# CNC engraving and milling machine

**Who needs it, and why**
- Small engraving, sign and mould shops, served through regional machine dealers.
- They cut lettering, dies and panels in plastics, brass and aluminium. One operator sets up and runs the machine.
- Dealers install it without a special foundation and carry out the service themselves.

**Volume**
- 120 machines a year.

**Cutting**
- Travels 600 x 900 x 200 mm (across, deep, vertical).
- Rapid speed 10 m/min horizontally and 5 m/min vertically.
- Spindle 3.2 kW at 24,000 rpm; shanks from 6 to 16 mm, tools up to 1 kg.
- Positioning error below 0.1 mm over any 300 mm.
- Workpieces up to 150 kg and 170 mm high.
- The machine finds the height of the work's surface itself, so that engraving depth is even.

**Size and mass**
- At most 1.9 m wide, 2.3 m deep and 1.9 m high with the controls in any position, service doors shut.
- At most 750 kg.

**Supply**
- 220 V single phase through a 32 A IEC 60309 connector, about 4.5 kW.
- Cooling water and air arrive at the rear in 8 mm tubes, coolant in a 4 mm tube. Chiller, compressor and coolant tank stand apart.

**Environment**
- Chips and coolant mist all day. Guides, drives and electrics must be kept clear of both.
- Coolant that falls on the table is collected and led off at the rear.

**Operation and safety**
- The operator stands at the front left. Controls lie between 0.9 and 1.75 m above the floor, turn by at least 75 degrees, and bear a 200 N push from someone leaning on them.
- Emergency stop: spindle at rest within 3 s, then drive power off. Resetting it starts nothing.
- The tool must not drop when power fails.

# The design

## What the cutter asks of the machine

At 24,000 rpm, 3.2 kW is 1.27 N m. On a 6 mm cutter that is 1.27 / 0.003 = 423 N, the worst cutting force, taken in any direction. I add 1 m/s² of acceleration, which reaches 10 m/min within 14 mm. Estimated masses are 232 kg for everything that moves front to back, 51 kg for the head and 21 kg for the vertical slide with its spindle.

## What moves: the table or the bridge over it

| Choice | Option | Result |
|---|---|---|
| 900 mm axis | Moving table | A 1,000 mm table needs 1,900 mm of bed. With cabinet and console that is about 2.36 m: too deep |
| | **Moving gantry** | Bed ends at 1,730 mm; the 150 kg workpiece stands still |
| Gantry drive | Two side screws | Second motor and driver; the gantry racks if one side loses steps |
| | **One central screw** | Needs a tie under the table |
| Beam | 300 x 20 plate | 47 kg/m, and about 25 times softer in torsion |
| | **300 x 100 x 5 box** | 30 kg/m |
| Vertical guide | Rails on the slide | Overhang grows as the tool goes down |
| | **Blocks on the slide** | Overhang is the same at every height |
| Surface height | Sensor on the table | Measures the tool, not the work |
| | **Probe beside the spindle** | Touches the work itself |

## Carrying a table over a moving tie

The gantry is a closed ring: tie below, two columns, beam above. The tie is 25 mm plate, resting on four size 25 guide blocks. The table therefore cannot stand on the bed between the rails. It lies on two 80 x 80 x 6 tubes that span 1,510 mm between bridges at the ends of the bed. The tie passes 4.5 mm below them. With 1,500 N at mid-span the tubes sag about 0.18 mm (750 x 1,510³ / (48 x 205,000 x 1.49 million)).

With the head 300 mm off centre, the cutting force twists the gantry about its screw: 423 x 300 / 130 / 2 = 490 N sideways on each block. Tipping adds about 750 N (423 x 464 / 130 / 2) and the gantry's weight 570 N; a size 25 block is rated at about 26 kN.

## Keeping the cutter tip still

The tip reaches 425 mm below the beam's middle. At 423 N the box beam bends 0.007 mm over 1,040 mm, and its twist adds 0.013 mm at the tip.

The columns lean back 70 mm, which brings the head nearer to the blocks. The slide's blocks stand 155 mm apart, and the tip is 390 mm below their middle: 423 x 390 / 155 / 2 = 530 N each, plus about 110 N direct.

## One drive set, three times

All axes share an 86 mm closed-loop stepper, a jaw coupling, a 25 mm ball screw and the same bracket. The bracket holds the motor's pilot in line with two 7004 bearings; a 6004 floats at the far end.

| Axis | Force needed | Torque, with rotor and screw | Motor at 1,000 rpm | Lead, speed |
|---|---|---|---|---|
| Front to back | 232 + 423 + 100 friction = 755 N | 1.8 N m | 3 N m, 1,700 N | 10 mm, 10 m/min |
| Across | about 530 N | 1.3 N m | 3 N m, 1,700 N | 10 mm, 10 m/min |
| Vertical | about 690 N | 1.2 N m | 3 N m, 3,400 N | 5 mm, 5 m/min |

A ball screw runs back under load, so the vertical motor has a 4 N m brake. The slide's weight needs 206 x 0.005 / 2π = 0.16 N m.

Switches trip 2 mm past the travel and buffers touch at 5 mm.

## Spindle and height probe

A bought water-cooled spindle with an ER32 nose takes the 16 mm shanks; ER20 ends at 13 mm. The probe is a rod that falls by its own weight, 95 mm ahead of the spindle. With 900 mm of travel it would miss the rear 95 mm of the work, so the gantry runs 995 mm. Outside the probing cycle the controller keeps it to the cutter's 900 mm. The operator pushes it up by hand onto two magnets. Spindle and feeds wait until a sensor sees it parked.

## Materials and processes at 120 a year

This volume suits sawing, laser cutting, folding, welding and milling. Only the columns need a pattern.

| Pieces | Material | Process and what it asks |
|---|---|---|
| Bed, beam, console arm | S235 | Sawn tube, bar and laser-cut plate, MIG welded. Bed and beam are stress relieved, then their pads are milled with reference edges |
| Tie | S235 | Laser cut, seats skimmed on both sides |
| Columns | Cast iron | Sand cast; 12 mm walls, pockets open outward so that no core is needed; ends milled |
| Saddle, slide, brackets, end blocks, nut housings | 6061-T6 | Milled, seats bored |
| Bearing caps, spacers, probe foot | C45 | Turned |
| Probe rod, collar | 303 stainless | Turned; rod ground |
| Probe guide, clamp | 6061-T6 | Milled |
| Table planks | 6063-T6 | Sawn T-slot extrusion |
| Table facing | PVC | Sawn strip, glued, skimmed on the machine |
| Water tray | 304 stainless | Laser cut, folded, ends TIG welded |
| Covers; brackets and chain trays | DC01, 1.5 and 3 mm | Laser cut, folded where needed |
| Electrical plate, switch dogs | DX51D | Laser cut |
| Post; its sockets and swivel | 6063-T6; 6061-T6 | Sawn; milled or turned |
| Thrust washer; interface board | POM; FR4 | Laser cut; board line |

Rails, screws, motors, spindle, bellows, drag chains, controller and switchgear are bought.

## Mist, cables and hoses

Bellows cover the horizontal rails and the beam's screw; the central screw runs under the tray and the rear hood. The vertical rails rely on the end seals that every guide block has. These wipe the rails but don't keep them clear, and the screw between them lies open. Both need a folding cover above the slide, whose folded length has to be worked out and may make the saddle longer, and an apron hung from the slide below, where it runs past the saddle's end and leaves no room for folds. The tray drains through a hose at the rear. A closed cabinet on the bed's back holds the electrics, with filtered air and a membrane plate for the cables.

One drag chain runs along the left of the bed and a second behind the beam. A 28 mm conduit arches from the head's housing to the slide, with the water tubes behind it.

The stop button works a two-channel relay. The inverter brakes the spindle at once; both contactors drop 3 s later. The rotor holds about 3.6 kJ (½ x ½ x 3.6 x 0.025² x 2,513²), a 1 kg tool 50 mm across another 1 kJ, and the braking resistor takes 6 kJ.

## Building and servicing it

1. Weld, relieve, mill and paint the bed; fit its rails and drive.
2. Slide the tie in sideways, lifted 2 mm; add columns and beam.
3. Fit saddle, slide, spindle, probe and bellows.
4. Fit tray, table and base covers, then cabinet, chains, console, screens and wiring.
5. Test the stop circuit and skim the table.

Drive sets are built and set on the bench. Table screws stay reachable through 15 mm holes in the facing.

## Check against the brief

| Target | Verdict |
|---|---|
| 120 a year | Met by the chosen processes |
| No special foundation | Met: 900 kg with the workpiece puts on average under 0.2 N/mm² beneath the four 110 mm soles; plain concrete bears over 10 |
| Travels | Met: 600 x 900 x 200 mm |
| Speeds | Met by calculation; to be tested |
| Spindle, shanks, 1 kg tool | Power and speed met by the spindle's rating, shanks by ER32 (2 to 20 mm; the model has the 6 mm collet). The 1 kg tool isn't shown: the spindle's maker must give its top speed |
| 0.1 mm over 300 mm | To be tested; a C7 screw uses about half |
| 150 kg workpiece | Strength met: a compact block on one slat stresses it to 80 of 235 MPa. Tubes sag about 0.18 mm and that slat up to 0.7 mm more; the effect on depth is to be tested |
| 170 mm high work | Met: 195 mm under a cutter that projects 16 mm |
| Finds the surface | Reach met: the probe gets 450 + 650 = 1,100 mm back, as far as the cutter at 545 + 555; to be tested on work above 149 mm, which lifts the probe even with the slide at the top (about 21 mm at 170 mm, so the sensor must switch above that) |
| Width, depth, height | About 1.67, 2.19 and 1.66 m without the screens, to be checked with them; the conduit can rise up to 70 mm more with the slide |
| 750 kg | Estimated at 624 kg without the screens; to be weighed with them |
| Supply | 28 A at most on the 32 A inlet; 4.5 kW to be measured |
| Rear connections | Met: three unions for 8 mm tube, one for 4 mm |
| Mist and chips | Missed at the vertical rails and their screw; elsewhere to be tested |
| Coolant collected | Met for what falls on table and tray; spray beyond them is not caught |
| Controls | Met: at the front left, 1.05 to 1.55 m high, 90 degrees of turn; a 200 N push puts about 1.5 kN on the worst arm screw, an M10 with a proof load of 34 kN in class 8.8. Off centre, it may turn the console to its stop |
| Emergency stop | 2 s braking set; with a 1 kg tool this takes about 1.8 of the spindle's 1.9 N m peak, so the ramp has to be worked out, then tested. Reset only re-arms the relay; the cycle has its own start button |
| Tool held without power | Met: the brake holds 4 N m, the weight needs 0.16 N m |

Trade-offs I accept:
- Parking the probe is manual.
- The bed has no levelling screws and is shimmed.
- The front panel's upper left screw lies behind the console arm's flange, so the arm comes off first.

One risk I don't accept: the cutter has no guard, and with the console turned fully, the gantry passes less than 60 mm from the handwheel. The machine must come with its own screens round the gantry's whole way and the console far enough out to swing clear of them, all within the brief's size and mass, and with doors that stay locked until spindle and axes are at rest.

The model that follows has neither these screens, nor the console moved farther out, nor the covers for the vertical rails; I won't release it until all three are in.

design.py (build123d, millimetres) builds the pieces and their assembly, and ends with product, the parts list, where each made piece names the folder of its shop programs. Its other words: bodies: what moves as one, the first standing still; joins: how the copies of a body hold; joints: a tree, each at 0 in the pose drawn; after: joints that move first; holds_by: the pair that keeps a setting, or hand, or load; stops: copies that meet at the end of a range; couples: gears, screws, belts and cables; cables: drawn only; order: each copy with the way it comes from, and how far; show: about six seconds of the product at work; slings: cloth or cord fast to two bodies; carries: the load of its use; yearly: how many are made in a year; spec: the ratings, loads, sizes and flows of such a product; drives: what moves each axis; tools: tool points with their payload; unit: two parts of one bought reducer or screw. Part 1 of 6:

FILE: design.py
"""Three-axis CNC engraving and milling machine, 600 x 900 x 200, with a moving gantry and a swivelling console."""
from collections import defaultdict
from contextlib import contextmanager
from math import atan2, cos, degrees, hypot, radians, sin, sqrt, tan

from build123d import *


UP, DOWN, LEFT, RIGHT, FRONT, BACK = (0, 0, 1), (0, 0, -1), (-1, 0, 0), (1, 0, 0), (0, -1, 0), (0, 1, 0)
BOTH = (-1, 1)
ORIGIN = [(0, 0, 0)]

# ---- Screws and sheet
PITCH = {3: 0.5, 4: 0.7, 5: 0.8, 6: 1, 8: 1.25, 10: 1.5, 12: 1.75}
CLEAR = {3: 3.4, 4: 4.5, 5: 5.5, 6: 6.6, 8: 9, 10: 11, 12: 13.5}  # ISO 273 medium
HEAD = {3: 5.5, 4: 7, 5: 8.5, 6: 10, 8: 13, 10: 16, 12: 18}  # ISO 4762
COUNTERBORE = {5: 9.5, 6: 11, 8: 14}
CLINCH_HOLE = 5.4  # self-clinching nut M4
COVER_HOLE = 6.5  # M5, with room for a welded frame
PILLAR_STUD, GLAND_THREAD_L, GROMMET_ROOM = 6, 8, 8
FOOT_PLATE = 2  # under the screws of bought electrics
DRILL_POINT = 140
LEAD_IN = 0.5
SHEET, PLATE = 1.5, 3
BEND_R = {SHEET: 2, PLATE: 4}
SEAM = 1  # between neighbouring covers
WELD_GAP = 0.2  # at folded corners

Y_RANGE, X_RANGE, Z_RANGE = (-345, 650), (-290, 310), (-130, 70)  # the last 95 of Y serve only the probe, which stands ahead of the cutter
HEAD_X = -sum(X_RANGE) / 2

# ---- Profile rails HGR25 and HGR20 with square blocks HGH..CA
GUIDE_25 = dict(rail_w=23, rail_h=22, sunk=9, screw=6, w=48, h=40, gap=5.5, steel=58, cap=13, holes=(35, 35), thread=8)
GUIDE_20 = dict(rail_w=20, rail_h=17.5, sunk=8.5, screw=5, w=44, h=30, gap=4.6, steel=50.5, cap=13.5, holes=(36, 32), thread=6.5)
RAIL_PITCH, RAIL_END, RAIL_PLUG_H = 60, 20, 2.5
RAIL_EDGE_H, SEAT_EDGE_H = 4, 3  # milled reference edges, against which rails and drive sets are pushed
NIPPLE_L, NIPPLE_DROP, RETURN_D = 6, 7, 6

# ---- Drive set of each slide: x along the screw from the bracket's face, z away from its seat
SCREW_D, JOURNAL_D, STUB_D = 25, 20, 14
AXIS_H, HOUSING_H = 35, 30  # seat to screw axis, screw axis to moving plate
BEARING_D, BEARING_W, RING_D = 42, 12, 27  # 7004 and 6004
BRACKET_L, BRACKET_W, BRACKET_TOP, BRACKET_FLANGE, BRACKET_WALL, WELL_W = 120, 92, 28, 18, 30, 50
SEAT_BOLT_Y, SEAT_GRIP, BRACKET_BOLT_XS = 35, 39, (-13, -80)
CAP_D, CAP_T, CAP_SPIGOT, CAP_GAP, CAP_CIRCLE = 58, 6, 2, 0.3, 50
SPACER_L, LOCKNUT_L, THREAD_END, STUB_END = 8, 10, -47, -72
PAIR_END = -CAP_SPIGOT - 2 * BEARING_W
COUPLING_D, COUPLING_L, PINCH_SCREWS, PINCH_SEAT = 40, 50, [(13, 6), (13, 44)], 5
MOTOR_W, MOTOR_PILOT, MOTOR_HOLES, MOTOR_FLANGE, MOTOR_L, MOTOR_SHAFT = 86, 73, 69.6, 10, 118, 37  # NEMA 34
ENCODER_L, BRAKE_L, SOCKET_L, MOTOR_SOCKET, ROTOR_D, ROTOR_INSET = 18, 40, 8, 25, 52, 14
NUT_D, NUT_FLANGE_D, NUT_FLATS, NUT_CIRCLE, NUT_FLANGE = 40, 62, 48, 51, 11  # DIN 69051 form B
PILOT_SEAT, FLOATING_SEAT, NUT_SEAT, SHOULDER_BORE, COUPLING_BORE = MOTOR_PILOT + 0.05, BEARING_D + 0.02, NUT_D + 0.1, BEARING_D - 6, COUPLING_D + 4
NUT_PORT = (29, 11)  # oil hole in the flange's rim
HOUSING_L, HOUSING_W, HOUSING_LOW = 50, 87, 26
HOUSING_BOLTS = [(x * 18, y * 31) for x in BOTH for y in BOTH]
BUFFER_D, BUFFER_L, BUFFER_PAD, BUFFER_STUD, BUFFER_Z = 16, 35, 10, 10, -18
BUFFERS = [(y * 35, BUFFER_Z) for y in BOTH]
OVERRUN = 5  # past the travel a switch trips at 2, the buffers touch at 5, and their pads stall the motor by 9
NUT_START = HOUSING_L / 2 + BUFFER_L + OVERRUN
END_BLOCK_L, END_SEAT = 26, 21
PAD_T, PAD_W, END_PAD_L = 12, 100, 40
SWITCH_X, SWITCH_W, SWITCH_HOLES, SWITCH_T, SWITCH_GRIP, SWITCH_XS = -END_BLOCK_L / 2, 18, 15, 6, 4, (-12, 32)
DOG_L, DOG_T, DOG_ZS = HOUSING_L + 2 * (BUFFER_L - BUFFER_PAD), 1, (BUFFER_Z - SWITCH_W / 2, 1)
DOG_SCREWS, DOG_SHIFT = [(x * 14, -5) for x in BOTH], 2

# ---- Base
BASE_W, BASE_TOP, PANEL_LOW, HOOD_CHAMFER = 1000, 710, 120, 50
BED_FRONT, BED_REAR = 60, 1730  # depth
FRAME_X = BASE_W / 2 - SHEET
TUBE, WALL, VENT_HOLE = 100, 5, 9
SOLE_W, SOLE_T = 110, 8
SIDE_X, SIDE_H, SIDE_TOP = FRAME_X - TUBE / 2, 150, 510  # side beams
LEG_YS = (130, BED_REAR - TUBE / 2)
SIDE_VENTS, BEAM_VENTS = [(TUBE / 2, y, -45) for y in (520, 1080)], [(x * 540, TUBE / 2, -70) for x in BOTH]  # for welding
BRIDGE_W = 80
BRIDGE_YS = (BED_FRONT + BRIDGE_W / 2, BED_REAR - BRIDGE_W / 2)
HOOD_D = BED_FRONT + BRIDGE_W
STRETCHER, STRETCHER_Z = 50, 160
BEARER_X, BEARER_H, BEARER_WALL, BEARER_TOP = 200, 80, 6, 680
SLAT_L, SLAT_W, SLAT_T, SLAT_SUNK = 900, 50, 15, 7
SLAT_YS = [215 + 290 * k for k in range(5)]
SLAT_BOLT_XS = (-20, 20)  # from a bearer's middle
SLAT_TOP = BEARER_TOP + SLAT_T
DECK_SCREW_X, DECK_LOW = 435, 605
HOOD_SCREW_XS = (-413, -122, 122, 413)
PANEL_SCREW_YS, PANEL_SCREW_Z = [380 + 280 * k for k in range(5)], 480
LEG_SCREW_SPAN, LEG_SCREW_ZS = 50, (STRETCHER_Z, 330)
FRONT_SCREW_Y = LEG_YS[0] - LEG_SCREW_SPAN / 2
TRAY_W, TRAY_YS, TRAY_H = 746, (142, 1230), 38
DRAIN_X, DRAIN_Y, DRAIN_Z, DRAIN_D, DRAIN_HOLE, DRAIN_BARB = -345, 1195, 662, 26.4, 32, 55  # G3/4
TABLE_Y, TABLE_L, PLANK_W, PLANK_H, PLANK_SUNK = 660, 1000, 160, 25, 14
PLANK_XS = [PLANK_W * (k - 1.5) for k in range(4)]
SLOT_PITCH, FACING_W, EDGE_STRIP_W, FACING_T, ACCESS_HOLE = 80, 60, 20, 5, 15
O_RING_D, O_RING_CORD, O_RING_SEAT, SEAL_RING_T, GASKET_T, GASKET_SEAT = 16, 2.5, 2, 1, 2, 1.6  # rubber squeezed by a fifth
VENT_L, VENT_W, VENT_PITCH = 100, 8, 12

# ---- Y axis
GANTRY_Y = 810
Y_RAIL_L, Y_RAIL_Y, Y_PAD_W, Y_PAD_T = 1300, GANTRY_Y + sum(Y_RANGE) / 2, 40, 21
Y_SEAT = SIDE_TOP + Y_PAD_T
Y_BLOCK_SPAN = 130
TIE_Z, TIE_T, TIE_XS, TIE_W, TIE_WAIST, TIE_SUNK = Y_SEAT + GUIDE_25["h"], 24, (-678, 605), 214, 140, 11
TIE_FLARE, TIE_EYES = (310, 385), [(x * 280, y * 45) for x in BOTH for y in BOTH]
TIE_SKIM, TIE_SEATS = 0.5, [(TIE_XS[0] - 2, -415), (-250, 50), (415, TIE_XS[1] + 2)]
TIE_TOP = TIE_Z + TIE_T
Y_NUT_SHIFT, TIE_MANIFOLD = 40, (-200, 40)
Y_DRIVE = Plane((0, GANTRY_Y + Y_NUT_SHIFT + Y_RANGE[0] - NUT_START, TIE_Z - HOUSING_H), BACK, UP)
MID_CROSS_Y = 1020
X_PLEAT, Y_PLEAT, FABRIC = 15, 24, 2  # a pleat opens to twice its depth less 8, and shuts to 2.5
Y_BELLOWS_W, Y_BELLOWS_H, Y_BELLOWS_Z, Y_PLEATS = 98, 70, SIDE_TOP + 2, (31, 27)
Y_FRAME_SCREWS = [(x * 25, 76) for x in BOTH]
Y_BELLOWS_SPANS = ((HOOD_D + PLATE, GANTRY_Y - TIE_W / 2 - PLATE), (GANTRY_Y + TIE_W / 2 + PLATE, BED_REAR - BRIDGE_W - PLATE))

# ---- Columns: x outward from the inner face, y from the gantry's middle, z from the tie
COLUMN_X, COLUMN_T, COLUMN_H, COLUMN_LEAN = 520, 66, 382, 70
COLUMN_KNEE, COLUMN_NECK = 152, 356
COLUMN_WALL, COLUMN_END, DRAFT, CAST_STOCK = 12, 36, 1.5, 4
FLANGE_L, FLANGE_T, GUSSET = 82, 22, 50
COVER_Y, COVER_BOSS, COVER_SCREW_X, COVER_SCREW_ZS = 110, (26, 20), 12, (127, 370)
COVER_SCREWS = [(-COVER_Y, COVER_SCREW_ZS[0]), (COLUMN_LEAN - COVER_Y, COVER_SCREW_ZS[1]), *[(COVER_Y, z) for z in COVER_SCREW_ZS]]
LEFT_COVER_W, RIGHT_COVER_W = 164, 93
COLUMN_BOLTS = [(x, y * 70) for x in (18, 48) for y in BOTH]
COLUMN_DOWEL = (COLUMN_T / 2, 0)  # the column turns on it until it is bolted
FLANGE_BOLTS, SPOT_W, SPOT_DEPTH = [(-61, -15), (-61, 85)], 16, 14
LIP_BOLTS, LIP_DOWEL = [(18, 88), (48, 88)], (-20, 88)
DOWEL_D, DOWEL_L, DOWEL_DEPTH, DOWEL_SLIP, DOWEL_SLOT = 10, 30, 12, 10.02, 14

# ---- Beam and X axis
BEAM_L, BELLOWS_H, BELLOWS_Y, BELLOWS_D, X_PLEATS = 1420, 330, 670, 100, 45
BEAM_H, BEAM_FOOT_T, BEAM_CAP_T = 300, 20, 8
BEAM_Z = TIE_TOP + COLUMN_H + BEAM_FOOT_T + BEAM_H / 2
BEAM_END = BEAM_L / 2 - PLATE - BEAM_CAP_T
BEAM_CAP_SCREWS = [(y * 28, z * 120) for y in BOTH for z in BOTH]
SADDLE_BACK = 702
BEAM_FACE = SADDLE_BACK + HOUSING_H + AXIS_H + PAD_T
BEAM_Y = BEAM_FACE + TUBE / 2
X_SEAT = SADDLE_BACK + GUIDE_25["h"]
X_RAIL_L, X_RAIL_SPAN, X_PAD_W, X_BLOCK_SPAN = 880, 215, 30, 150  # the blocks' screws lie on both sides of the Z rails
X_DRIVE = Plane((HEAD_X + X_RANGE[0] - NUT_START, SADDLE_BACK + HOUSING_H, BEAM_Z), RIGHT, FRONT)
BELLOWS_RISE, BELLOWS_LAP, X_FRAME_FINGER = 3, 40, 12  # the top leaf reaches back over the beam, and its folds ride on it
X_FRAME_SCREWS = [(-9, z) for z in (-129, 24, 129)]  # from the bellows' face and the beam's middle

# ---- Saddle and Z axis
SADDLE_W, SADDLE_ZS, SADDLE_FLOOR, CHANNEL_W, BLOCK_GRIP, HOUSING_SUNK = 224, (980, 1448), 20, 128, 13, 9
SADDLE_T = SADDLE_FLOOR + AXIS_H + HOUSING_H - GUIDE_20["h"]
Z_SEAT = SADDLE_BACK - SADDLE_T
Z_RAIL_SPAN, Z_RAIL_L, Z_BLOCK_ZS = 150, SADDLE_ZS[1] - SADDLE_ZS[0], (1165, 1320)
Z_DRIVE = Plane((HEAD_X, SADDLE_BACK - SADDLE_FLOOR - AXIS_H, SADDLE_ZS[1] - PAD_W), DOWN, FRONT)
Z_NUT_Z = Z_DRIVE.origin.Z - NUT_START - Z_RANGE[1]
SLIDE_W, SLIDE_T, SLIDE_ZS, SLIDE_SUNK = 220, 20, (1068, 1362), 5.5
BEAM_EARTH, SADDLE_EARTH, SLIDE_EARTH_Z = (-560, 120), (-80, 1420), 1160
SLIDE_FACE = Z_SEAT - GUIDE_20["h"] - SLIDE_T
HOUSING_YS, HOUSING_ZS = (584, 790), (1389, 1515)  # the white Z housing
HOUSING_SCREWS = [(660, 1438), (688, 1438)]
CONDUIT_AT, CONDUIT_D, CONDUIT_THREAD, CONDUIT_FITTING_H = (-83, 630), 28, 32, 26
CONDUIT_Y, CONDUIT_END, CONDUIT_LEAN, CONDUIT_TOP = 480, (-18, 1318), 18, 1656
CONDUIT_BOW, CONDUIT_DROOP, CONDUIT_R = 95, 26, 90  # it bows forward, as slack for the slide's way down
STAY_X, STAY_Z, STAY_W, STAY_LEGS, STAY_SCREWS = -14, 1303, 64, (43, 59), [(x * 20, 50) for x in BOTH]  # the conduit's bracket
STRAP_W, STRAP_RISE, STRAP_SCREWS = 12, 14, [(x * 23, 0) for x in BOTH]
WATER_WAY, WATER_WAY_D = 42, 25  # the water tubes arch behind the conduit

# ---- Spindle: z from the underside of its body
SPINDLE_W, SPINDLE_L, SPINDLE_FOOT_W, SPINDLE_FOOT_T = 104, 234, 140, 13
SPINDLE_Y, SPINDLE_Z = SLIDE_FACE - SPINDLE_W / 2, SLIDE_ZS[0]
FACING_L = 900  # all of the facing lies in the reach of a 25 cutter, and of the probe
FACING_Y = SPINDLE_Y + Y_RANGE[0] + FACING_L / 2
SPINDLE_BOLTS = [(x * 60, 42 + 60 * k) for x in BOTH for k in range(4)]
NOSE_D, NOSE_ZS = 100, (-112, -145)
COLLET_NUT_D, COLLET_NUT_ZS, SPINDLE_END = 50, (-200, -178), -192  # DIN 6499 ER32, M40 x 1.5
CUTTER_D, CUTTER_L, CUTTER_OUT = 6, 50, 16
SPINDLE_BEARING, SPINDLE_BEARING_ZS = (40, 68, 15), (-112, -87, 205)  # 7008
STATOR_D, STATOR_BORE, STATOR_ZS = 90, 56, (30, 170)
TERMINAL_BOX = ((-42, 21), (-77, -52), (157, 225))
RATING_PLATE, SPINDLE_PLUG = ((-42, 17), (113, 144)), (11, 56)
WATER_PORTS, WATER_PORT_H = [(38, -35), (38, 20)], 13

# ---- Height probe and sprayer, in the spindle's coordinates
PROBE_Y, PROBE_D, PROBE_ZS = -95, 12, (-250, 57)
BAND_D, BAND_ZS, BAND_FLAT, BAND_FLAT_X, BAND_TONGUE, BAND_LOCK = 106, (NOSE_ZS[0], -21), 61, -23, (10, 18), (-17, -28)
BAND_LUG, BAND_SLIT_Y, BAND_SLIT, BAND_SCREWS = 46, -36, 1.5, [(-48, z) for z in (-30, -45, -88, -103)]
GUIDE_W, GUIDE_ZS, GUIDE_LUGS, GUIDE_SPINE, GUIDE_EAR = 28, (-144, -34), (14, 17), 12, 26
GUIDE_SCREWS = [(x * 9.5, z) for x in BOTH for z in (-124, -57)]
PROBE_FOOT_D, PROBE_FOOT_H, PROBE_FOOT_SUNK, PROBE_THREAD_L, COLLAR_D, COLLAR_H = 26, 12, 7, 13, 22, 14
PROBE_LIFT = GUIDE_ZS[0] - PROBE_ZS[0]
PARK_MAGNETS, MAGNET_D, MAGNET_H, MAGNET_HOLE = [(x * 7.5, -7.5) for x in BOTH], 6, 3, 6.1
PARK_Y, PARK_D, PARK_L, PARK_HOLE, PARK_LEAD_Y, PARK_LEAD_HOLE = 10, 4, 25, 4.1, 17, 5  # the sensor that sees the parked foot
SENSOR_X, SENSOR_L, SENSOR_STUD, SENSOR_LOCK_Z = 18, 76, 12, -42
SPRAYER_W, SPRAYER_H, SPRAYER_T = 30, 39, 18
SPRAYER_AT = Vector(-88, (SPINDLE_W - SPRAYER_T) / 2, 12)
SPRAYER_SCREWS, VALVE_X, VALVE_Z, VALVE_L, VALVE_STEM = [(-10, 10), (10, 10)], -27, 25, 36, 15
NOZZLE_PITCH, NOZZLE_BALL, NOZZLE_DROP, NOZZLE_LINKS, NOZZLE_BORE = 13, 11, 10, 18, 3.5
NOZZLE_WAY = [(-95, 38, -33), (-104, 18, -64), (-100, -16, -80), (-77, -49, -83), (-50, -67, -91), (-33, -72, -113), (-25, -65, -138), (-13, -42, -187)]
AIR_WAY, UNION_SHARE, UNION_L = [(-54, -95, 206), (-222, -5, 157)], 0.42, 30
MANIFOLD_L, MANIFOLD_W, MANIFOLD_T, MANIFOLD_HOLES, MANIFOLD_PITCH, SLIDE_MANIFOLD_Z = 90, 16, 10, 76, 13, 1260

# ---- Drag chains 25 x 57, R75
CHAIN_W, CHAIN_H, CHAIN_R, CHAIN_SIDE, CHAIN_BAR, CHAIN_BEND_LINKS = 72, 35, 75, 7.5, 4, 6
CHAIN_PITCH = 2 * CHAIN_R * sin(radians(90 / CHAIN_BEND_LINKS))
CHAIN_SCREWS, ANCHOR_SCREWS, ANCHOR_T = [(-27, y * 31) for y in BOTH], [(x * 10, 46) for x in BOTH], 2
Y_LINKS, X_LINKS = (9, 5), (5, 5)  # in the upper and the lower run
Y_CHAIN = Plane((-640, GANTRY_Y + 80, TIE_TOP), BACK, UP)
X_CHAIN = Plane((HEAD_X + 118, 950, BEAM_Z + BEAM_H / 2 + 2 * PLATE), RIGHT, UP)
TRAY_LIP, TRAY_MARGIN, Y_TRAY_YS, X_TRAY_XS = 22, 64, (925, 1715), (-680, 600)
X_TRAY_SCREW_XS, X_TRAY_DROP = [-560 + 280 * k for k in range(5)], 28
CHAIN_ARM_W, CHAIN_ARM_H, CHAIN_ARM_SCREWS = 200, 70, [(x * 75, z) for x in BOTH for z in (27, 55)]
CHAIN_ARM_Z = X_CHAIN.origin.Z + CHAIN_BAR + PLATE
ARM_MANIFOLD, ARM_WINDOW = (30, 95), (15, 32, 90, 36)
SLOT_L, SLOT_W, SLOT_R, BED_SLOT_Y, MOTOR_SLOT_Z = 76, 40, 12, 880, 93
Y_LOW, X_LOW = [chain.origin.Z + CHAIN_H / 2 - 2 * CHAIN_R for chain in (Y_CHAIN, X_CHAIN)]  # the middle of each lower run
OILER_X, OILER_Z, OILER_W, OILER_H, OILER_SCREWS = -95, 150, 110, 150, [(-40, 165), (40, 165)]

# ---- Console
POST_X, ARM_ANGLE, ARM_Z, ARM_WALL = -715, 40, 509, 4
ARM_PAD_T, ARM_PLATE_T, ARM_PAD_YS, ARM_PAD_ZS = 12, 10, (150, 345), (385, 507)
ARM_BOLTS, ARM_WAY, ARM_WAY_D = [(y, z) for y in (260, 322) for z in (405, 475)], (180, 479), DRAIN_HOLE
ARM_L = (-FRAME_X - ARM_PAD_T - ARM_PLATE_T - POST_X) / cos(radians(ARM_ANGLE))
POST_W, POST_WALL, POST_R, POST_PLAY, POST_WAY_D = 65, 4, 8.5, 0.4, 40
SOCKET_W, SOCKET_DEPTH, SOCKET_SCREWS = 78, 56, [(y * 19, z) for y in BOTH for z in (13, 47)]
FOOT_W, FOOT_T, FOOT_H, FOOT_SUNK, FOOT_BOLTS = 108, 13, 80, 5, [(x * 44, y * 44) for x in BOTH for y in BOTH]
FOOT_Z = ARM_Z + TUBE / 2 + ARM_PLATE_T
NECK_Z, NECK_H, NECK_RELIEF, SHOULDER_H, THRUST_T = 944, 69, 1, 10, 1
SWIVEL_D, SWIVEL_BORE, SWIVEL_H, SWIVEL_CIRCLE, SWIVEL_TURN, SWIVEL_SCREW_Z, GROOVE_D = 90, 58, 30, 76, 45, 9, 52
STOP_PIN_D, STOP_PIN_L, STOP_PIN_OUT, STOP_PIN_ANGLE = 8, 20, 7, -45
LEVER_STUD, KEEPER_PLAY = 25, 0.5
CONSOLE_Z, CONSOLE_ANGLE = NECK_Z + NECK_H + SHOULDER_H + THRUST_T + SWIVEL_H, 33
CONSOLE_W, CONSOLE_H, CONSOLE_YS, CONSOLE_KNEE, CONSOLE_TILT, CONSOLE_LIP = 416, 496, (-88, 117), 82, 9, 24
CONSOLE_FACE = Plane((0, CONSOLE_YS[0], CONSOLE_KNEE), RIGHT, (0, -cos(radians(CONSOLE_TILT)), sin(radians(CONSOLE_TILT))))
BACK_SCREWS = [(x * 180, z) for x in (-1, 0, 1) for z in (15, CONSOLE_H - 15)]
LEAD_GLAND = (-185, 90)
FLOOR_W, FLOOR_YS, CLAMP_Y = 340, (-82, 110), -56
BUTTONS, BUTTON_D = [(x * 47, 39) for x in BOTH], 22  # IEC 60947-5-1
CONTROL_W, CONTROL_H, CONTROL_V, CONTROL_T, CONTROL_CUT = 392, 360, 203, 4, (356, 326)
CONTROL_DEPTH, CONTROL_SOCKETS, STOP_DEPTH, BUTTON_DEPTH = 55, [(x, -60) for x in (-100, 0, 60)], 70, 40
CONTROL_SCREWS = [(x * 188, y * 173) for x in (-1, 0, 1) for y in BOTH]
FASCIA_T, FASCIA_SPLIT, SCREEN_W, SCREEN_H, SCREEN_AT, STOP_AT = 9, -68, 297, 184, (-7, 62), (152, -116)
KEY_W, KEY_PITCH, KEY_LEFT, KEY_GROUP, KEY_ROWS = 16, 19, -147, 66.5, (-87, -108, -127, -146)
KEYPAD_XS, KEYPAD_YS, KEYPAD_SUNK = (-160, 105), (-159, -75), 0.6
SIDE_KEYS = [(170, -18 + 23.5 * k) for k in range(6)]
KEY_COLOURS = ("BBBBBBBBBBWWW", "WWWWWWWWWWWW", "WWWWWWWWWWBW", "GBRWWWBBGBBB")
PENDANT_AT, PENDANT_H, PENDANT_T = (28, 298), 126, 36
LEAD_WAY = [(-888, 15, 865), (-875, 25, 804), (-840, 45, 750), (-781, 75, 728), (-695, 110, 734), (-636, 135, 775), (-595, 155, 846), (-568, 170, 965)]
LEAD_TURNS, LEAD_COIL = 70, 15

# ---- Electrical bay, a closed cabinet on the bed's back: x to the right as one faces its door, y up, z toward the door
BAY = Plane((50, BED_REAR + SHEET, 405), LEFT, BACK)
BAY_W, BAY_H, BAY_D, BAY_LIP, PLATE_PLAY = 720, 560, 220, 24, 6
BAY_BOLT_XS, BAY_BEARER_YS, BAY_BOLT_HOLE, BAY_PILLAR_H, BAY_PILLAR_STUD = (-318, 0, 318), (-235, 70), 7, 20, 10
BAY_BOLTS = [(x, y) for x in BAY_BOLT_XS for y in BAY_BEARER_YS]
INVERTER_AT, INVERTER_SIZE, INVERTER_STEP = (240, 60), (125, 220, 150), 80
DRIVER_XS, DRIVER_Y, DRIVER_SIZE = dict(x=-255, y=-185, z=-115), -8, (53, 150, 98)
DRIVER_PLUG_YS = (-45, 0, 45)  # motor and encoder, step signals, supply
TRANSFORMER_AT, TRANSFORMER_D, TRANSFORMER_H, TRANSFORMER_HOLES = (22, DRIVER_Y), 140, 72, (120, 120)
RESISTOR_AT, RESISTOR_SIZE = (130, DRIVER_Y), (40, 150, 20)
BOARD_AT, BOARD_W, BOARD_D, BOARD_T, BOARD_LIFT, BOARD_PLUG_H = (-188, -205), 210, 80, 1.6, 10, 9
BOARD_HOLES = [(x * 100, y * 35) for x in BOTH for y in BOTH] + [(0, y * 23) for y in BOTH]
BOARD_FRONT = dict(x_home=-84, x_limit=-66, y_home=-48, y_limit=-30, z_home=-12, z_limit=12, probe=30, park=48, oiler=66, brake=84)
BOARD_REAR, BOARD_ROW = dict(supply=-80, controller=0, interlock=80), 33
DUCT_X, DUCT_L, DUCT_SCREW_XS, DUCT_CROSSINGS = -70, 420, (-180, 180), (-80, -50, 100)
UPPER_DUCT, LOWER_DUCT = dict(y=100, w=40, h=40, lanes=(-14, -7, 0, 7, 14)), dict(y=-125, w=60, h=80, lanes=(-7, 7))
DIN_H, DIN_SHOULDER, DIN_SCREW_END = 7.5, 20, 10  # EN 60715 TH35
UPPER_RAIL, LOWER_RAIL = dict(x=-80, y=191, length=400), dict(x=32, y=-195, length=220)
DIN_XS = dict(breaker=-232, fuses=-182, contactor=-136, safety=-38, supply=18, driver_fuses=72, terminals=-4, earth=84)
DIN_SIZES = dict(breaker=(54, 90, 72), fuses=(36, 80, 66), contactor=(45, 80, 90), safety=(45, 100, 114), supply=(40, 124, 110),
                 driver_fuses=(54, 80, 66), terminals=(104, 60, 62), earth=(50, 60, 46))
DIN_WAYS, CONTACTOR_PITCH = dict(breaker=3, fuses=2, contactor=4, safety=6, supply=4, driver_fuses=3, terminals=20, earth=8), 48
ENTRY_AT, ENTRY_SIZE, ENTRY_CUT, ENTRY_T, ENTRY_PITCH = (235, LOWER_DUCT["y"]), (160, 74), (128, 54), 3, (15, 17)
ENTRY_ROWS = (dict(oiler=5, brake=4, stop=7, reset=5, bed=4, gantry=4, saddle=4, slide=4),  # each cable's diameter
              dict.fromkeys(list(BOARD_FRONT)[:8], 3),
              dict(x_encoder=6, x_motor=9, y_encoder=6, y_motor=9, z_encoder=6, z_motor=9, controller=11, spindle=10))
ENTRY_WAYS = {name: (((k - 3.5) * ENTRY_PITCH[0], (row - 1) * ENTRY_PITCH[1]), d, k) for row, ways in enumerate(ENTRY_ROWS) for k, (name, d) in enumerate(ways.items())}
BAY_SIDE = Plane((-BAY_W / 2, 0, 0), UP, LEFT)  # the wall away from the hoses
INLET_AT, ISOLATOR_AT, FAN_AT, OUTLET_AT = (160, 60), (160, 215), (105, -165), (200, 140)
INLET_W, INLET_HOLES, INLET_D, INLET_T, INLET_DEPTH, ISOLATOR_DEPTH = 75, 60, 48, 3, 26, 75  # IEC 60309, 32 A
FILTER_W, FILTER_CUT, FILTER_HOLES, FILTER_T, FILTER_DEPTH, MAT_T, FAN_W, FAN_T = 204, 177, 191, 6, 22, 10, 120, 38
DOOR_XS, DOOR_H, DOOR_LIP, DOOR_SWING = (-BAY_W / 2 - 14, BAY_W / 2 + 4), BAY_H + 8, 16, 110  # it overhangs as a grip on the lock's side
DOOR_SEAL_W, DOOR_SEAL_T, DOOR_GAP = 10, 4, 2.8  # foam squeezed by 30 %
HINGE_OUT, HINGE_T, HINGE_YS, LEAF_SCREWS, HINGE_SCREWS = 12, 3, (-190, 190), [(y * 15, -28) for y in BOTH], [(-42, 0), (-55, 0)]
HINGES = [(BAY_W / 2 + HINGE_OUT, y, BAY_D + DOOR_GAP + SHEET - DOOR_LIP) for y in HINGE_YS]
LOCK_X, LOCK_D, LOCK_L, LOCK_SQUARE, CAM_T, CAM_LAP, CAM_RAMP = -305, 22, 18, 8, 4, 11, (6, 2.5)
EARTH_AT, SIDE_EARTH_AT, DOOR_EARTH_AT, BED_EARTH_X = (175, -195), (160, 138), (310, -60), -300
LUG_T, LOCK_WASHER_T = 1, 0.6
HOSE_X, HOSE_ZS, UNION_THREADS, UNION_THREAD_L = -365, (350, 310, 270, 230), (16, 16, 16, 12), 20  # three tubes of 8 and one of 4


# ---------------------------------------------------------------- Features, used inside BuildPart
def span(size, middle=0):
    return middle - size / 2, middle + size / 2


def corners(w, h):
    return [(x * w / 2, y * h / 2) for x in BOTH for y in BOTH]


def circle_of(d, angles):
    return [(d / 2 * cos(radians(a)), d / 2 * sin(radians(a))) for a in angles]


def on_x(x, points):
    return [(x, y, z) for y, z in points]


def on_y(y, points):
    return [(x, y, z) for x, z in points]


def on_z(z, points):
    return [(x, y, z) for x, y in points]


def shifted(points, by):
    return [tuple(a + b for a, b in zip(p, by)) for p in points]


def spots(points, out):
    """A place at each point, with z along out."""
    return [Plane(p, z_dir=out).location for p in points]


def block(xs, ys, zs, r=0, plane=Plane.XY, mode=Mode.ADD, taper=0):
    """A rectangle with corners r, extruded from zs[0] to zs[1]."""
    with BuildSketch(plane.offset(zs[0])) as sketch:
        with Locations((sum(xs) / 2, sum(ys) / 2)):
            Rectangle(abs(xs[1] - xs[0]), abs(ys[1] - ys[0]))
        if r:
            fillet(sketch.vertices(), r)
    extrude(sketch.sketch, zs[1] - zs[0], mode=mode, taper=taper)


def prism(plane, outline, depth, r=0, mode=Mode.ADD, taper=0):
    """An anticlockwise outline, extruded."""
    with BuildSketch(plane) as sketch:
        Polygon(*outline, align=None)
        if r:
            fillet(sketch.vertices(), r)
    extrude(sketch.sketch, depth, mode=mode, taper=taper)


def turned(profile, mode=Mode.ADD):
    """A profile of (radius, z), revolved about z."""
    with BuildSketch(Plane.XZ) as sketch:
        Polygon(*profile, align=None)
    revolve(sketch.sketch, Axis.Z, mode=mode)


def ring(bore, d, zs):
    turned([(bore / 2, zs[0]), (d / 2, zs[0]), (d / 2, zs[1]), (bore / 2, zs[1])])


def hexagon(flats, zs, mode=Mode.ADD):
    prism(Plane.XY.offset(zs[0]), circle_of(flats / cos(radians(30)), range(0, 360, 60)), zs[1] - zs[0], mode=mode)


def hollow_section(plane, w, h, wall, ends, r=None):
    """EN 10219 box section along the plane's normal."""
    r = r or 2 * wall
    block(span(w), span(h), ends, r, plane)
    block(span(w - 2 * wall), span(h - 2 * wall), ends, r - wall, plane, Mode.SUBTRACT)


def boss(points, out, d, length):
    with Locations(*spots(points, out)):
        Cylinder(d / 2, length, align=(Align.CENTER, Align.CENTER, Align.MIN))


def hole(points, out, d, depth):
    """Holes into a face that looks along out."""
    with Locations(*spots(points, out)):
        Cylinder(d / 2, depth, align=(Align.CENTER, Align.CENTER, Align.MAX), mode=Mode.SUBTRACT)


def blind(points, out, d, depth, pilot, beyond):
    """Blind holes with the drill's run-out and point under them."""
    tip = pilot / 2 / tan(radians(DRILL_POINT / 2))
    with BuildPart(mode=Mode.PRIVATE) as tool:
        turned([(0, 0), (d / 2, 0), (d / 2, -depth), (pilot / 2, -depth), (pilot / 2, -depth - beyond), (0, -depth - beyond - tip)])
    with Locations(*spots(points, out)):
        add(tool.part, mode=Mode.SUBTRACT)


def tapped(points, out, m, depth):
    blind(points, out, m, depth, m - PITCH[m], 3 * PITCH[m])


def reamed(points, out, d, depth):
    blind(points, out, d, depth, d - 0.2, 1)


def counterbored(points, out, m, sunk, depth):
    hole(points, out, CLEAR[m], depth)
    hole(points, out, COUNTERBORE[m], sunk)


def cable_slot(plane, at, zs):
    block(span(SLOT_L, at[0]), span(SLOT_W, at[1]), zs, SLOT_R, plane, Mode.SUBTRACT)


def vents(plane, at, columns, rows, zs):
    with BuildSketch(plane.offset(zs[0])) as sketch:
        with Locations(at), GridLocations(VENT_L + 15, VENT_PITCH, columns, rows):
            SlotOverall(VENT_L, VENT_W)
    extrude(sketch.sketch, zs[1] - zs[0], mode=Mode.SUBTRACT)


def setback(angle=90, t=SHEET):
    """From a bend's sharp corner to the start of its radius, on the sheet's z = 0 face."""
    return (BEND_R[t] + t * (angle > 0)) * tan(radians(abs(angle) / 2))


def flange(plane, a, b, angle, length, t=SHEET, wider=(0, 0), outline=None):
    """Folds a leaf from the edge a-b of a sheet that lies to its left. Gives the leaf's plane: x from b to a, y outward."""
    a, b = plane.from_local_coords(a), plane.from_local_coords(b)
    along, normal, width = (a - b).normalized(), plane.z_dir, (a - b).length
    centre = b + normal * (t + BEND_R[t] if angle > 0 else -BEND_R[t])
    with BuildSketch(Plane(b, along, along.cross(normal))) as edge:
        Rectangle(width, t, align=Align.MIN)
    revolve(edge.sketch, Axis(centre, along if angle > 0 else -along), abs(angle))
    turn = Axis((0, 0, 0), along)
    leaf = Plane(centre + (b - centre).rotate(turn, angle), along, normal.rotate(turn, angle))
    prism(leaf, outline or [(-wider[0], 0), (width + wider[1], 0), (width + wider[1], length), (-wider[0], length)], t)
    return leaf


def pan(plane, xs, ys, heights, t=SHEET):
    """A sheet with walls folded up on its -y, +x, +y and -x sides (outside sizes); where two walls meet, the corner is TIG welded."""
    back = [setback(90, t) if h else 0 for h in heights]
    x0, x1, y0, y1 = xs[0] + back[3], xs[1] - back[1], ys[0] + back[0], ys[1] - back[2]
    outline = [(x0, y0), (x1, y0), (x1, y1), (x0, y1)]
    prism(plane, outline, t)
    reach = [BEND_R[t] - WELD_GAP if h else 0 for h in heights]
    return [h and flange(plane, outline[k], outline[(k + 1) % 4], 90, h - back[k], t, (reach[(k + 1) % 4], reach[k - 1])) for k, h in enumerate(heights)]


def u_outline(w, h, inset, band, lap=0):
    """An arch of width w and height h, open toward -y, shrunk by inset; its +x leg is longer by lap."""
    x, y = w / 2 - inset, h - inset
    return [(x, -lap), (x, y), (-x, y), (-x, 0), (band - x, 0), (band - x, y - band), (x - band, y - band), (x - band, -lap)]


# ---- Planes and hole patterns that two pieces share
FACING_BACK, FACING_DOWN = Plane((0, 0, 0), LEFT, BACK), Plane((0, 0, 0), LEFT, DOWN)
CAP_SCREWS = circle_of(CAP_CIRCLE, range(45, 360, 90))
NUT_SCREWS = circle_of(NUT_CIRCLE, (-45, 0, 45, 135, 180, 225))
BRACKET_BOLTS = [(x, y * SEAT_BOLT_Y) for x in BRACKET_BOLT_XS for y in BOTH]
END_BOLTS = [(0, y * SEAT_BOLT_Y) for y in BOTH]
SWITCH_SCREWS = [(x, 0) for x in span(SWITCH_HOLES)]
MANIFOLD_SCREWS = [(x, 0) for x in span(MANIFOLD_HOLES)]
SWIVEL_SCREWS = circle_of(SWIVEL_CIRCLE, range(45, 360, 90))
INVERTER_SCREWS = corners(INVERTER_SIZE[0] - 16, INVERTER_SIZE[1] - 12)
DRIVER_SCREWS = [(0, y) for y in span(DRIVER_SIZE[1] - 12)]
RESISTOR_SCREWS = [(0, y) for y in span(RESISTOR_SIZE[1] - 12)]
ENTRY_SCREWS, FILTER_SCREWS = corners(ENTRY_SIZE[0] - 16, ENTRY_SIZE[1] - 12), corners(FILTER_HOLES, FILTER_HOLES)
STRAP_SEAT = Plane((CONDUIT_END[0], CONDUIT_Y + CONDUIT_D / 2, CONDUIT_END[1]), RIGHT, FRONT).location * Rot(0, 0, -CONDUIT_LEAN) * Pos(0, STRAP_RISE)


def rail_holes(length):
    return [RAIL_END - length / 2 + RAIL_PITCH * k for k in range(int(length - 2 * RAIL_END) // RAIL_PITCH + 1)]


def free_length(travel):
    """Of a ball screw, between its bracket and its end block."""
    return travel[1] - travel[0] + 2 * NUT_START


def nipple_gap(size, block_span):
    """From the middle between two blocks to the oil nipple of each."""
    return (block_span - size["steel"]) / 2 - size["cap"]


def at(frame, *point):
    return (frame * Pos(*point)).position


def behind_bay(points):
    """The machine's x and z of points on the bay's back."""
    return [(BAY.origin.X - x, BAY.origin.Z + y) for x, y in points]


def both_columns(points):
    return [(side * (COLUMN_X + x), y) for side in BOTH for x, y in points]


TIE_BLOCK_SCREWS = [p for c in corners(2 * SIDE_X, Y_BLOCK_SPAN) for p in shifted(corners(*GUIDE_25["holes"]), c)]
SADDLE_BLOCK_SCREWS = [p for c in corners(X_BLOCK_SPAN, X_RAIL_SPAN) for p in shifted(corners(*GUIDE_25["holes"]), c)]
SLIDE_BLOCK_SCREWS = [p for x in span(Z_RAIL_SPAN) for z in Z_BLOCK_ZS for p in shifted(corners(*GUIDE_20["holes"][::-1]), (x, z - SPINDLE_Z))]
LEG_SCREWS = [(u, z) for u in span(LEG_SCREW_SPAN) for z in LEG_SCREW_ZS]
FRONT_PANEL_SCREWS = [(FRONT_SCREW_Y, z) for z in (*LEG_SCREW_ZS, PANEL_SCREW_Z)]
SIDE_PANEL_SCREWS = [(y, z) for y in PANEL_SCREW_YS for z in (STRETCHER_Z, PANEL_SCREW_Z)] + [(y + LEG_SCREW_SPAN / 2, z) for y in LEG_YS for z in LEG_SCREW_ZS]
Y_TRAY_SCREWS = [(y, PANEL_SCREW_Z) for y in PANEL_SCREW_YS if y > Y_TRAY_YS[0]]
REAR_PANEL_SCREWS = [(side * SIDE_X + u, z) for side in BOTH for u, z in LEG_SCREWS]
SLAT_BOLTS = [(side * (BEARER_X + x), 0) for side in BOTH for x in SLAT_BOLT_XS]
TABLE_SLAT_YS = SLAT_YS[:-1]
MAINS_SCREWS = [p for middle in (INLET_AT, ISOLATOR_AT) for p in shifted(corners(INLET_HOLES, INLET_HOLES), middle)]
DOOR_SCREWS = [p for hinge in HINGES for p in shifted(HINGE_SCREWS, hinge)]
BAY_LEAF_SCREWS = [p for hinge in HINGES for p in shifted(LEAF_SCREWS, hinge[1:])]
STOP_PIN_AT = circle_of(SWIVEL_CIRCLE, [STOP_PIN_ANGLE])
DIN_SCREWS = [(x, rail["y"]) for rail in (UPPER_RAIL, LOWER_RAIL) for x in span(rail["length"] - 2 * DIN_SCREW_END, rail["x"])]
UNIT_SCREWS = [*shifted(INVERTER_SCREWS, INVERTER_AT), *[s for x in DRIVER_XS.values() for s in shifted(DRIVER_SCREWS, (x, DRIVER_Y))],
               *shifted(corners(*TRANSFORMER_HOLES), TRANSFORMER_AT), *shifted(RESISTOR_SCREWS, RESISTOR_AT),
               *[(DUCT_X + x, duct["y"]) for duct in (UPPER_DUCT, LOWER_DUCT) for x in DUCT_SCREW_XS]]


# ---------------------------------------------------------------- Bed
def make_sole_plate():
    with BuildPart() as p:
        block(span(SOLE_W), span(SOLE_W), (0, SOLE_T), 5)
        hole(ORIGIN, DOWN, 14, SOLE_T)  # vents and drains the leg
    return p.part


def make_leg():
    """Its +x and +y faces look outward; z is the height over the floor."""
    with BuildPart() as p:
        hollow_section(Plane.XY, TUBE, TUBE, WALL, (SOLE_T, SIDE_TOP - SIDE_H))
        hole(on_x(TUBE / 2, LEG_SCREWS), RIGHT, 5, WALL)
        hole(on_y(TUBE / 2, LEG_SCREWS), BACK, 5, WALL)
    return p.part


def side_beam(side):
    middle = SIDE_TOP - SIDE_H / 2
    with BuildPart() as p:
        hollow_section(FACING_BACK, TUBE, SIDE_H, WALL, (BED_FRONT, BED_REAR))
        hole([(side * TUBE / 2, y, PANEL_SCREW_Z - middle) for y in (FRONT_SCREW_Y, *PANEL_SCREW_YS)], (side, 0, 0), 5, WALL)
        if side < 0:  # ways for the cables of the console and the Y chain
            hole([(-TUBE / 2, ARM_WAY[0], ARM_WAY[1] - middle)], LEFT, ARM_WAY_D, TUBE)
            cable_slot(Plane.YZ, (BED_SLOT_Y, Y_LOW - middle), span(TUBE))
        hole(SIDE_VENTS, RIGHT, VENT_HOLE, TUBE)
    return p.part


def make_left_side_beam():
    return side_beam(-1)


def make_right_side_beam():
    return side_beam(1)


def make_bridge():
    """Lies across the side beams at each end and carries the table over the gantry's tie."""
    height = BASE_TOP - SIDE_TOP
    with BuildPart() as p:
        hollow_section(Plane.YZ, BRIDGE_W, height, WALL, span(2 * (FRAME_X - BEND_R[SHEET])))
        hole([(x, 0, height / 2) for x in HOOD_SCREW_XS], UP, 5, WALL)
        hole([(side * SIDE_X + x, BRIDGE_W / 2, Y_BELLOWS_Z + z - SIDE_TOP - height / 2) for side in BOTH for x, z in Y_FRAME_SCREWS], BACK, 5, WALL)
        hole([(-DRAIN_X, BRIDGE_W / 2, DRAIN_Z - SIDE_TOP - height / 2)], BACK, DRAIN_HOLE, BRIDGE_W)
    return p.part


def make_cross_member():
    with BuildPart() as p:
        hollow_section(Plane.YZ, TUBE, TUBE, WALL, span(2 * (FRAME_X - TUBE)))
        hole([(0, 0, -TUBE / 2)], DOWN, VENT_HOLE, WALL)  # vent for welding
    return p.part


def make_table_bearer():
    middle = sum(BRIDGE_YS) / 2
    with BuildPart() as p:
        hollow_section(FACING_BACK, BEARER_H, BEARER_H, BEARER_WALL, span(BRIDGE_YS[1] - BRIDGE_YS[0] - BRIDGE_W))
        hole([(x, y - middle, BEARER_H / 2) for x in SLAT_BOLT_XS for y in SLAT_YS], UP, 6, BEARER_WALL)
    return p.part


def make_stretcher():
    middle = sum(LEG_YS) / 2
    with BuildPart() as p:
        hollow_section(FACING_BACK, STRETCHER, STRETCHER, WALL, span(LEG_YS[1] - LEG_YS[0] - TUBE))
        hole([(STRETCHER / 2, y - middle, 0) for y in PANEL_SCREW_YS], RIGHT, 5, WALL)
    return p.part


def make_bay_bearer():
    with BuildPart() as p:
        hollow_section(Plane.YZ, STRETCHER, STRETCHER, WALL, span(2 * (FRAME_X - TUBE)))
        hole([(BAY.origin.X - x, STRETCHER / 2, 0) for x in BAY_BOLT_XS], BACK, 6, WALL)
        hole([(BED_EARTH_X, 0, STRETCHER / 2)], UP, 5, WALL)
    return p.part


def make_y_rail_pad():
    with BuildPart() as p:
        block(span(Y_RAIL_L), span(Y_PAD_W), (0, Y_PAD_T))
        block(span(Y_RAIL_L), (-Y_PAD_W / 2, -GUIDE_25["rail_w"] / 2), (Y_PAD_T, Y_PAD_T + RAIL_EDGE_H))
        tapped([(x, 0, Y_PAD_T) for x in rail_holes(Y_RAIL_L)], UP, 6, 14)
    return p.part


def make_x_rail_pad():
    height = BEAM_FACE - X_SEAT
    with BuildPart() as p:
        block(span(X_RAIL_L), span(X_PAD_W), (0, height))
        block(span(X_RAIL_L), (-X_PAD_W / 2, -GUIDE_25["rail_w"] / 2), (height, height + RAIL_EDGE_H))
        tapped([(x, 0, height) for x in rail_holes(X_RAIL_L)], UP, 6, 14)
    return p.part


def make_bracket_pad():
    with BuildPart() as p:
        block((-PAD_W, 0), span(PAD_W), (0, PAD_T))
        block((-PAD_W, 0), (-PAD_W / 2, -BRACKET_W / 2), (PAD_T, PAD_T + SEAT_EDGE_H))
        hole(on_z(PAD_T, BRACKET_BOLTS), UP, 8, PAD_T)
    return p.part


def make_end_block_pad():
    with BuildPart() as p:
        block(span(END_PAD_L), span(PAD_W), (0, PAD_T))
        block(span(END_PAD_L), (-PAD_W / 2, -BRACKET_W / 2), (PAD_T, PAD_T + SEAT_EDGE_H))
        hole(on_z(PAD_T, END_BOLTS), UP, 8, PAD_T)
    return p.part


# ---------------------------------------------------------------- Table
def make_slat():
    with BuildPart() as p:
        block(span(SLAT_L), span(SLAT_W), (0, SLAT_T))
        counterbored(on_z(SLAT_T, SLAT_BOLTS), UP, 6, SLAT_SUNK, SLAT_T)
        hole([(x, 0, SLAT_T) for x in PLANK_XS], UP, 8, SLAT_T)
        hole([(x, 0, SLAT_T) for x in span(2 * DECK_SCREW_X)], UP, 5, SLAT_T)
    return p.part


def make_water_tray():
    """Its origin is under the table's middle; an end is TIG welded all round to each open side."""
    with BuildPart() as p:
        pan(Plane.XY, span(TRAY_W), [y - TABLE_Y - side * SHEET for side, y in zip(BOTH, TRAY_YS)], (0, TRAY_H, 0, TRAY_H))
        hole([(x, y - TABLE_Y, 0) for x in PLANK_XS for y in TABLE_SLAT_YS], DOWN, CLEAR[8] + 1, SHEET)
        hole([(DRAIN_X, DRAIN_Y - TABLE_Y, 0)], DOWN, 27, SHEET)
    return p.part


def make_tray_end():
    with BuildPart() as p:
        block(span(TRAY_W), (0, TRAY_H), span(SHEET))
        fillet(p.edges().filter_by(Axis.Z).group_by(Axis.Y)[0], setback())
    return p.part


def plank_section():
    """Extrusion with two T-slots for M8 clamping bolts (the widths of DIN 650, size 10)."""
    with BuildSketch() as sketch:
        RectangleRounded(PLANK_W - 0.4, PLANK_H, 1)
        with Locations(*[(x, PLANK_H / 2) for x in span(SLOT_PITCH)]):
            Rectangle(10, 14, mode=Mode.SUBTRACT)
            with Locations((0, -10)):
                RectangleRounded(17, 8, 1, mode=Mode.SUBTRACT)
            with Locations((0, -PLANK_H)):
                RectangleRounded(17, 12, 1, mode=Mode.SUBTRACT)
        for x, width in ((18, 17), (64, 21)):
            with Locations((-x, 0), (x, 0)):
                RectangleRounded(width, PLANK_H - 10, 2, mode=Mode.SUBTRACT)
    return sketch.sketch


def make_table_plank():
    """Lies along x, about the middle of its section."""
    with BuildPart() as p:
        extrude(Plane.YZ * plank_section(), TABLE_L / 2, both=True)
        counterbored([(y - TABLE_Y, 0, PLANK_H / 2) for y in TABLE_SLAT_YS], UP, 8, PLANK_SUNK, PLANK_H)
        hole([(y - TABLE_Y, 0, -PLANK_H / 2) for y in TABLE_SLAT_YS], DOWN, O_RING_D, O_RING_SEAT)
    return p.part


def facing(width):
    with BuildPart() as p:
        Box(width, FACING_L, FACING_T)
    return p.part


def make_facing_strip():
    return facing(FACING_W)


def make_drilled_strip():
    """Lies over a plank's screws."""
    with BuildPart() as p:
        add(facing(FACING_W))
        hole([(0, y - FACING_Y, FACING_T / 2) for y in TABLE_SLAT_YS], UP, ACCESS_HOLE, FACING_T)
    return p.part


def make_edge_strip():
    return facing(EDGE_STRIP_W)


# ---------------------------------------------------------------- Base covers
def make_front_panel():
    with BuildPart() as p:
        pan(FACING_BACK, span(BASE_W), (0, SIDE_TOP - SEAM - PANEL_LOW), (20, HOOD_D, 20, HOOD_D))
        hole(on_x(BASE_W / 2, shifted(FRONT_PANEL_SCREWS, (0, -PANEL_LOW))), RIGHT, COVER_HOLE, BASE_W)
    return p.part

def make_front_hood():
    height, half, back = BASE_TOP + SHEET - SIDE_TOP, BASE_W / 2 - setback(), setback(45)
    face, slope = height - HOOD_CHAMFER - back, hypot(HOOD_CHAMFER, HOOD_CHAMFER) - 2 * back
    wider = (BEND_R[SHEET] - WELD_GAP,) * 2
    cheek = [(0, 0), (height - HOOD_CHAMFER + setback(), 0), (height, HOOD_CHAMFER - setback()), (height, HOOD_D - setback()), (0, HOOD_D - setback())]
    with BuildPart() as p:
        block((-half, half), (0, face), (0, SHEET), plane=FACING_BACK)
        leaf = flange(FACING_BACK, (half, face), (-half, face), 45, slope, wider=wider)
        flange(leaf, (2 * half, slope), (0, slope), 45, HOOD_D - HOOD_CHAMFER - back, wider=wider)
        flange(FACING_BACK, (-half, face), (-half, 0), 90, 0, outline=cheek)
        flange(FACING_BACK, (half, 0), (half, face), 90, 0, outline=[(face - u, v) for u, v in reversed(cheek)])
        hole([(x, BRIDGE_YS[0], height) for x in HOOD_SCREW_XS], UP, COVER_HOLE, SHEET)
    return p.part


def side_panel(side):
    """Flat: x is the distance from the machine's front, y the height over the floor"""
    with BuildPart() as p:
        block((HOOD_D + SEAM, BED_REAR), (PANEL_LOW, SIDE_TOP - SEAM), (0, SHEET), 2)
        hole(on_z(0, SIDE_PANEL_SCREWS), DOWN, COVER_HOLE, SHEET)
        if side < 0:
            block((HOOD_D, ARM_PAD_YS[1] + 8), (ARM_PAD_ZS[0] - 8, SIDE_TOP), (0, SHEET), mode=Mode.SUBTRACT)
            notch = Y_LOW - (SLOT_W + GROMMET_ROOM) / 2, SIDE_TOP + SLOT_R  # open at the top, so that the panel comes off the cables
            block(span(SLOT_L + GROMMET_ROOM, BED_SLOT_Y), notch, (0, SHEET), SLOT_R, mode=Mode.SUBTRACT)
    return p.part


def make_left_panel():
    return side_panel(-1)


def make_right_panel():
    return side_panel(1)


def make_rear_panel():
    with BuildPart() as p:
        block(span(BASE_W), (PANEL_LOW, SIDE_TOP - SEAM), (0, SHEET), 2)
        hole(on_z(0, REAR_PANEL_SCREWS), DOWN, COVER_HOLE, SHEET)
        hole(on_z(0, behind_bay(BAY_BOLTS)), DOWN, BAY_BOLT_HOLE + 1, SHEET)
        (x, z), (w, h) = behind_bay([ENTRY_AT])[0], ENTRY_SIZE
        block(span(w + 4, x), span(h + 4, z), (0, SHEET), 6, mode=Mode.SUBTRACT)
        for z, union in zip(HOSE_ZS, UNION_THREADS):
            hole([(HOSE_X, z, 0)], DOWN, union + 0.5, SHEET)
    return p.part


def deck():
    """Roofs the right Y rail beside the tray; its origin is on the base's edge."""
    with BuildPart() as p:
        pan(FACING_DOWN, (0, (BASE_W - TRAY_W) / 2 - SEAM), (HOOD_D + SEAM - TABLE_Y, TRAY_YS[1] - TABLE_Y), (0, 0, 0, BASE_TOP + SHEET - DECK_LOW))
        hole([(DECK_SCREW_X - BASE_W / 2, y - TABLE_Y, 0) for y in TABLE_SLAT_YS], UP, COVER_HOLE, SHEET)
    return p.part


def make_right_deck():
    return deck()


def make_left_deck():
    return mirror(deck(), Plane.YZ)


def make_rear_hood():
    """Its origin is on top, over the rear bridge."""
    skirt, wall = BASE_TOP + SHEET - DECK_LOW, BASE_TOP + SHEET - SIDE_TOP
    front = TRAY_YS[1] + SEAM - BRIDGE_YS[1]
    with BuildPart() as p:
        pan(FACING_DOWN, span(BASE_W), (front, BRIDGE_W / 2 + SHEET), (0, wall, wall, wall))
        block(span(BASE_W), (front, -BRIDGE_W / 2), (-wall, -skirt), mode=Mode.SUBTRACT)  # the tie runs here
        hole([(DRAIN_X, BRIDGE_W / 2, DRAIN_Z - BASE_TOP - SHEET)], FRONT, DRAIN_HOLE + GROMMET_ROOM, SHEET)
        hole([(x, 0, 0) for x in HOOD_SCREW_XS] + [(x, SLAT_YS[-1] - BRIDGE_YS[1], 0) for x in span(2 * DECK_SCREW_X)], UP, COVER_HOLE, SHEET)
    return p.part


# ---------------------------------------------------------------- Drive set
def bore_edges(part, d):
    return [e for e in part.edges().filter_by(GeomType.CIRCLE) if abs(e.radius - d / 2) < 1e-3]


def make_motor_bracket():
    """Holds the motor's pilot in line with the screw's fixed bearings; the coupling turns in its well."""
    flange_x = BRACKET_FLANGE - BRACKET_L
    with BuildPart() as p:
        block((flange_x, 0), span(BRACKET_W), (-AXIS_H, BRACKET_TOP))
        block((-BRACKET_L, flange_x), span(BRACKET_W), span(MOTOR_W))
        block((flange_x, -BRACKET_WALL), span(WELL_W), (-WELL_W / 2, BRACKET_TOP), 9, mode=Mode.SUBTRACT)
        hole([(-BRACKET_L, 0, 0)], LEFT, COUPLING_BORE, BRACKET_FLANGE + 12)
        hole([(-BRACKET_L, 0, 0)], LEFT, PILOT_SEAT, 3)
        hole(ORIGIN, RIGHT, SHOULDER_BORE, BRACKET_WALL + 10)
        hole(ORIGIN, RIGHT, BEARING_D, -PAIR_END)
        chamfer([max(bore_edges(p, BEARING_D), key=lambda e: e.center().X), min(bore_edges(p, PILOT_SEAT), key=lambda e: e.center().X)], LEAD_IN)
        tapped(on_x(0, CAP_SCREWS), RIGHT, 4, 11)
        tapped(on_x(-BRACKET_L, corners(MOTOR_HOLES, MOTOR_HOLES)), LEFT, 6, 12)
        counterbored(on_z(BRACKET_TOP, BRACKET_BOLTS), UP, 8, BRACKET_TOP + AXIS_H - SEAT_GRIP, BRACKET_TOP + AXIS_H)
        tapped(on_y(BRACKET_W / 2, shifted(SWITCH_SCREWS, (SWITCH_X, BUFFER_Z))), BACK, 3, 7)
    return p.part


def make_bearing_cap():
    """Its spigot clamps the outer rings; its lip is a gap seal on the screw."""
    top, spigot = CAP_GAP + CAP_T, BEARING_D / 2 - 0.1
    with BuildPart() as p:
        turned([(17.5, -CAP_SPIGOT), (spigot - LEAD_IN, -CAP_SPIGOT), (spigot, LEAD_IN - CAP_SPIGOT), (spigot, CAP_GAP), (CAP_D / 2, CAP_GAP),
                (CAP_D / 2, top), (SCREW_D / 2 + 0.5, top), (SCREW_D / 2 + 0.5, 0), (17.5, 0)])
        hole(on_z(top, CAP_SCREWS), UP, CLEAR[4], CAP_T)
    return p.part


def make_bearing_spacer():
    with BuildPart() as p:
        ring(JOURNAL_D + 0.2, RING_D, (0, SPACER_L))
    return p.part


def make_end_block():
    """The far bearing floats in its bore."""
    with BuildPart() as p:
        block(span(END_BLOCK_L), span(BRACKET_W), (-AXIS_H, BRACKET_TOP))
        hole([(-END_BLOCK_L / 2, 0, 0)], LEFT, SHOULDER_BORE, END_BLOCK_L)
        hole([(-END_BLOCK_L / 2, 0, 0)], LEFT, FLOATING_SEAT, END_SEAT)
        chamfer(min(bore_edges(p, FLOATING_SEAT), key=lambda e: e.center().X), LEAD_IN)
        counterbored(on_z(BRACKET_TOP, END_BOLTS), UP, 8, BRACKET_TOP + AXIS_H - SEAT_GRIP, BRACKET_TOP + AXIS_H)
        tapped(on_y(BRACKET_W / 2, shifted(SWITCH_SCREWS, (0, BUFFER_Z))), BACK, 3, 7)
    return p.part
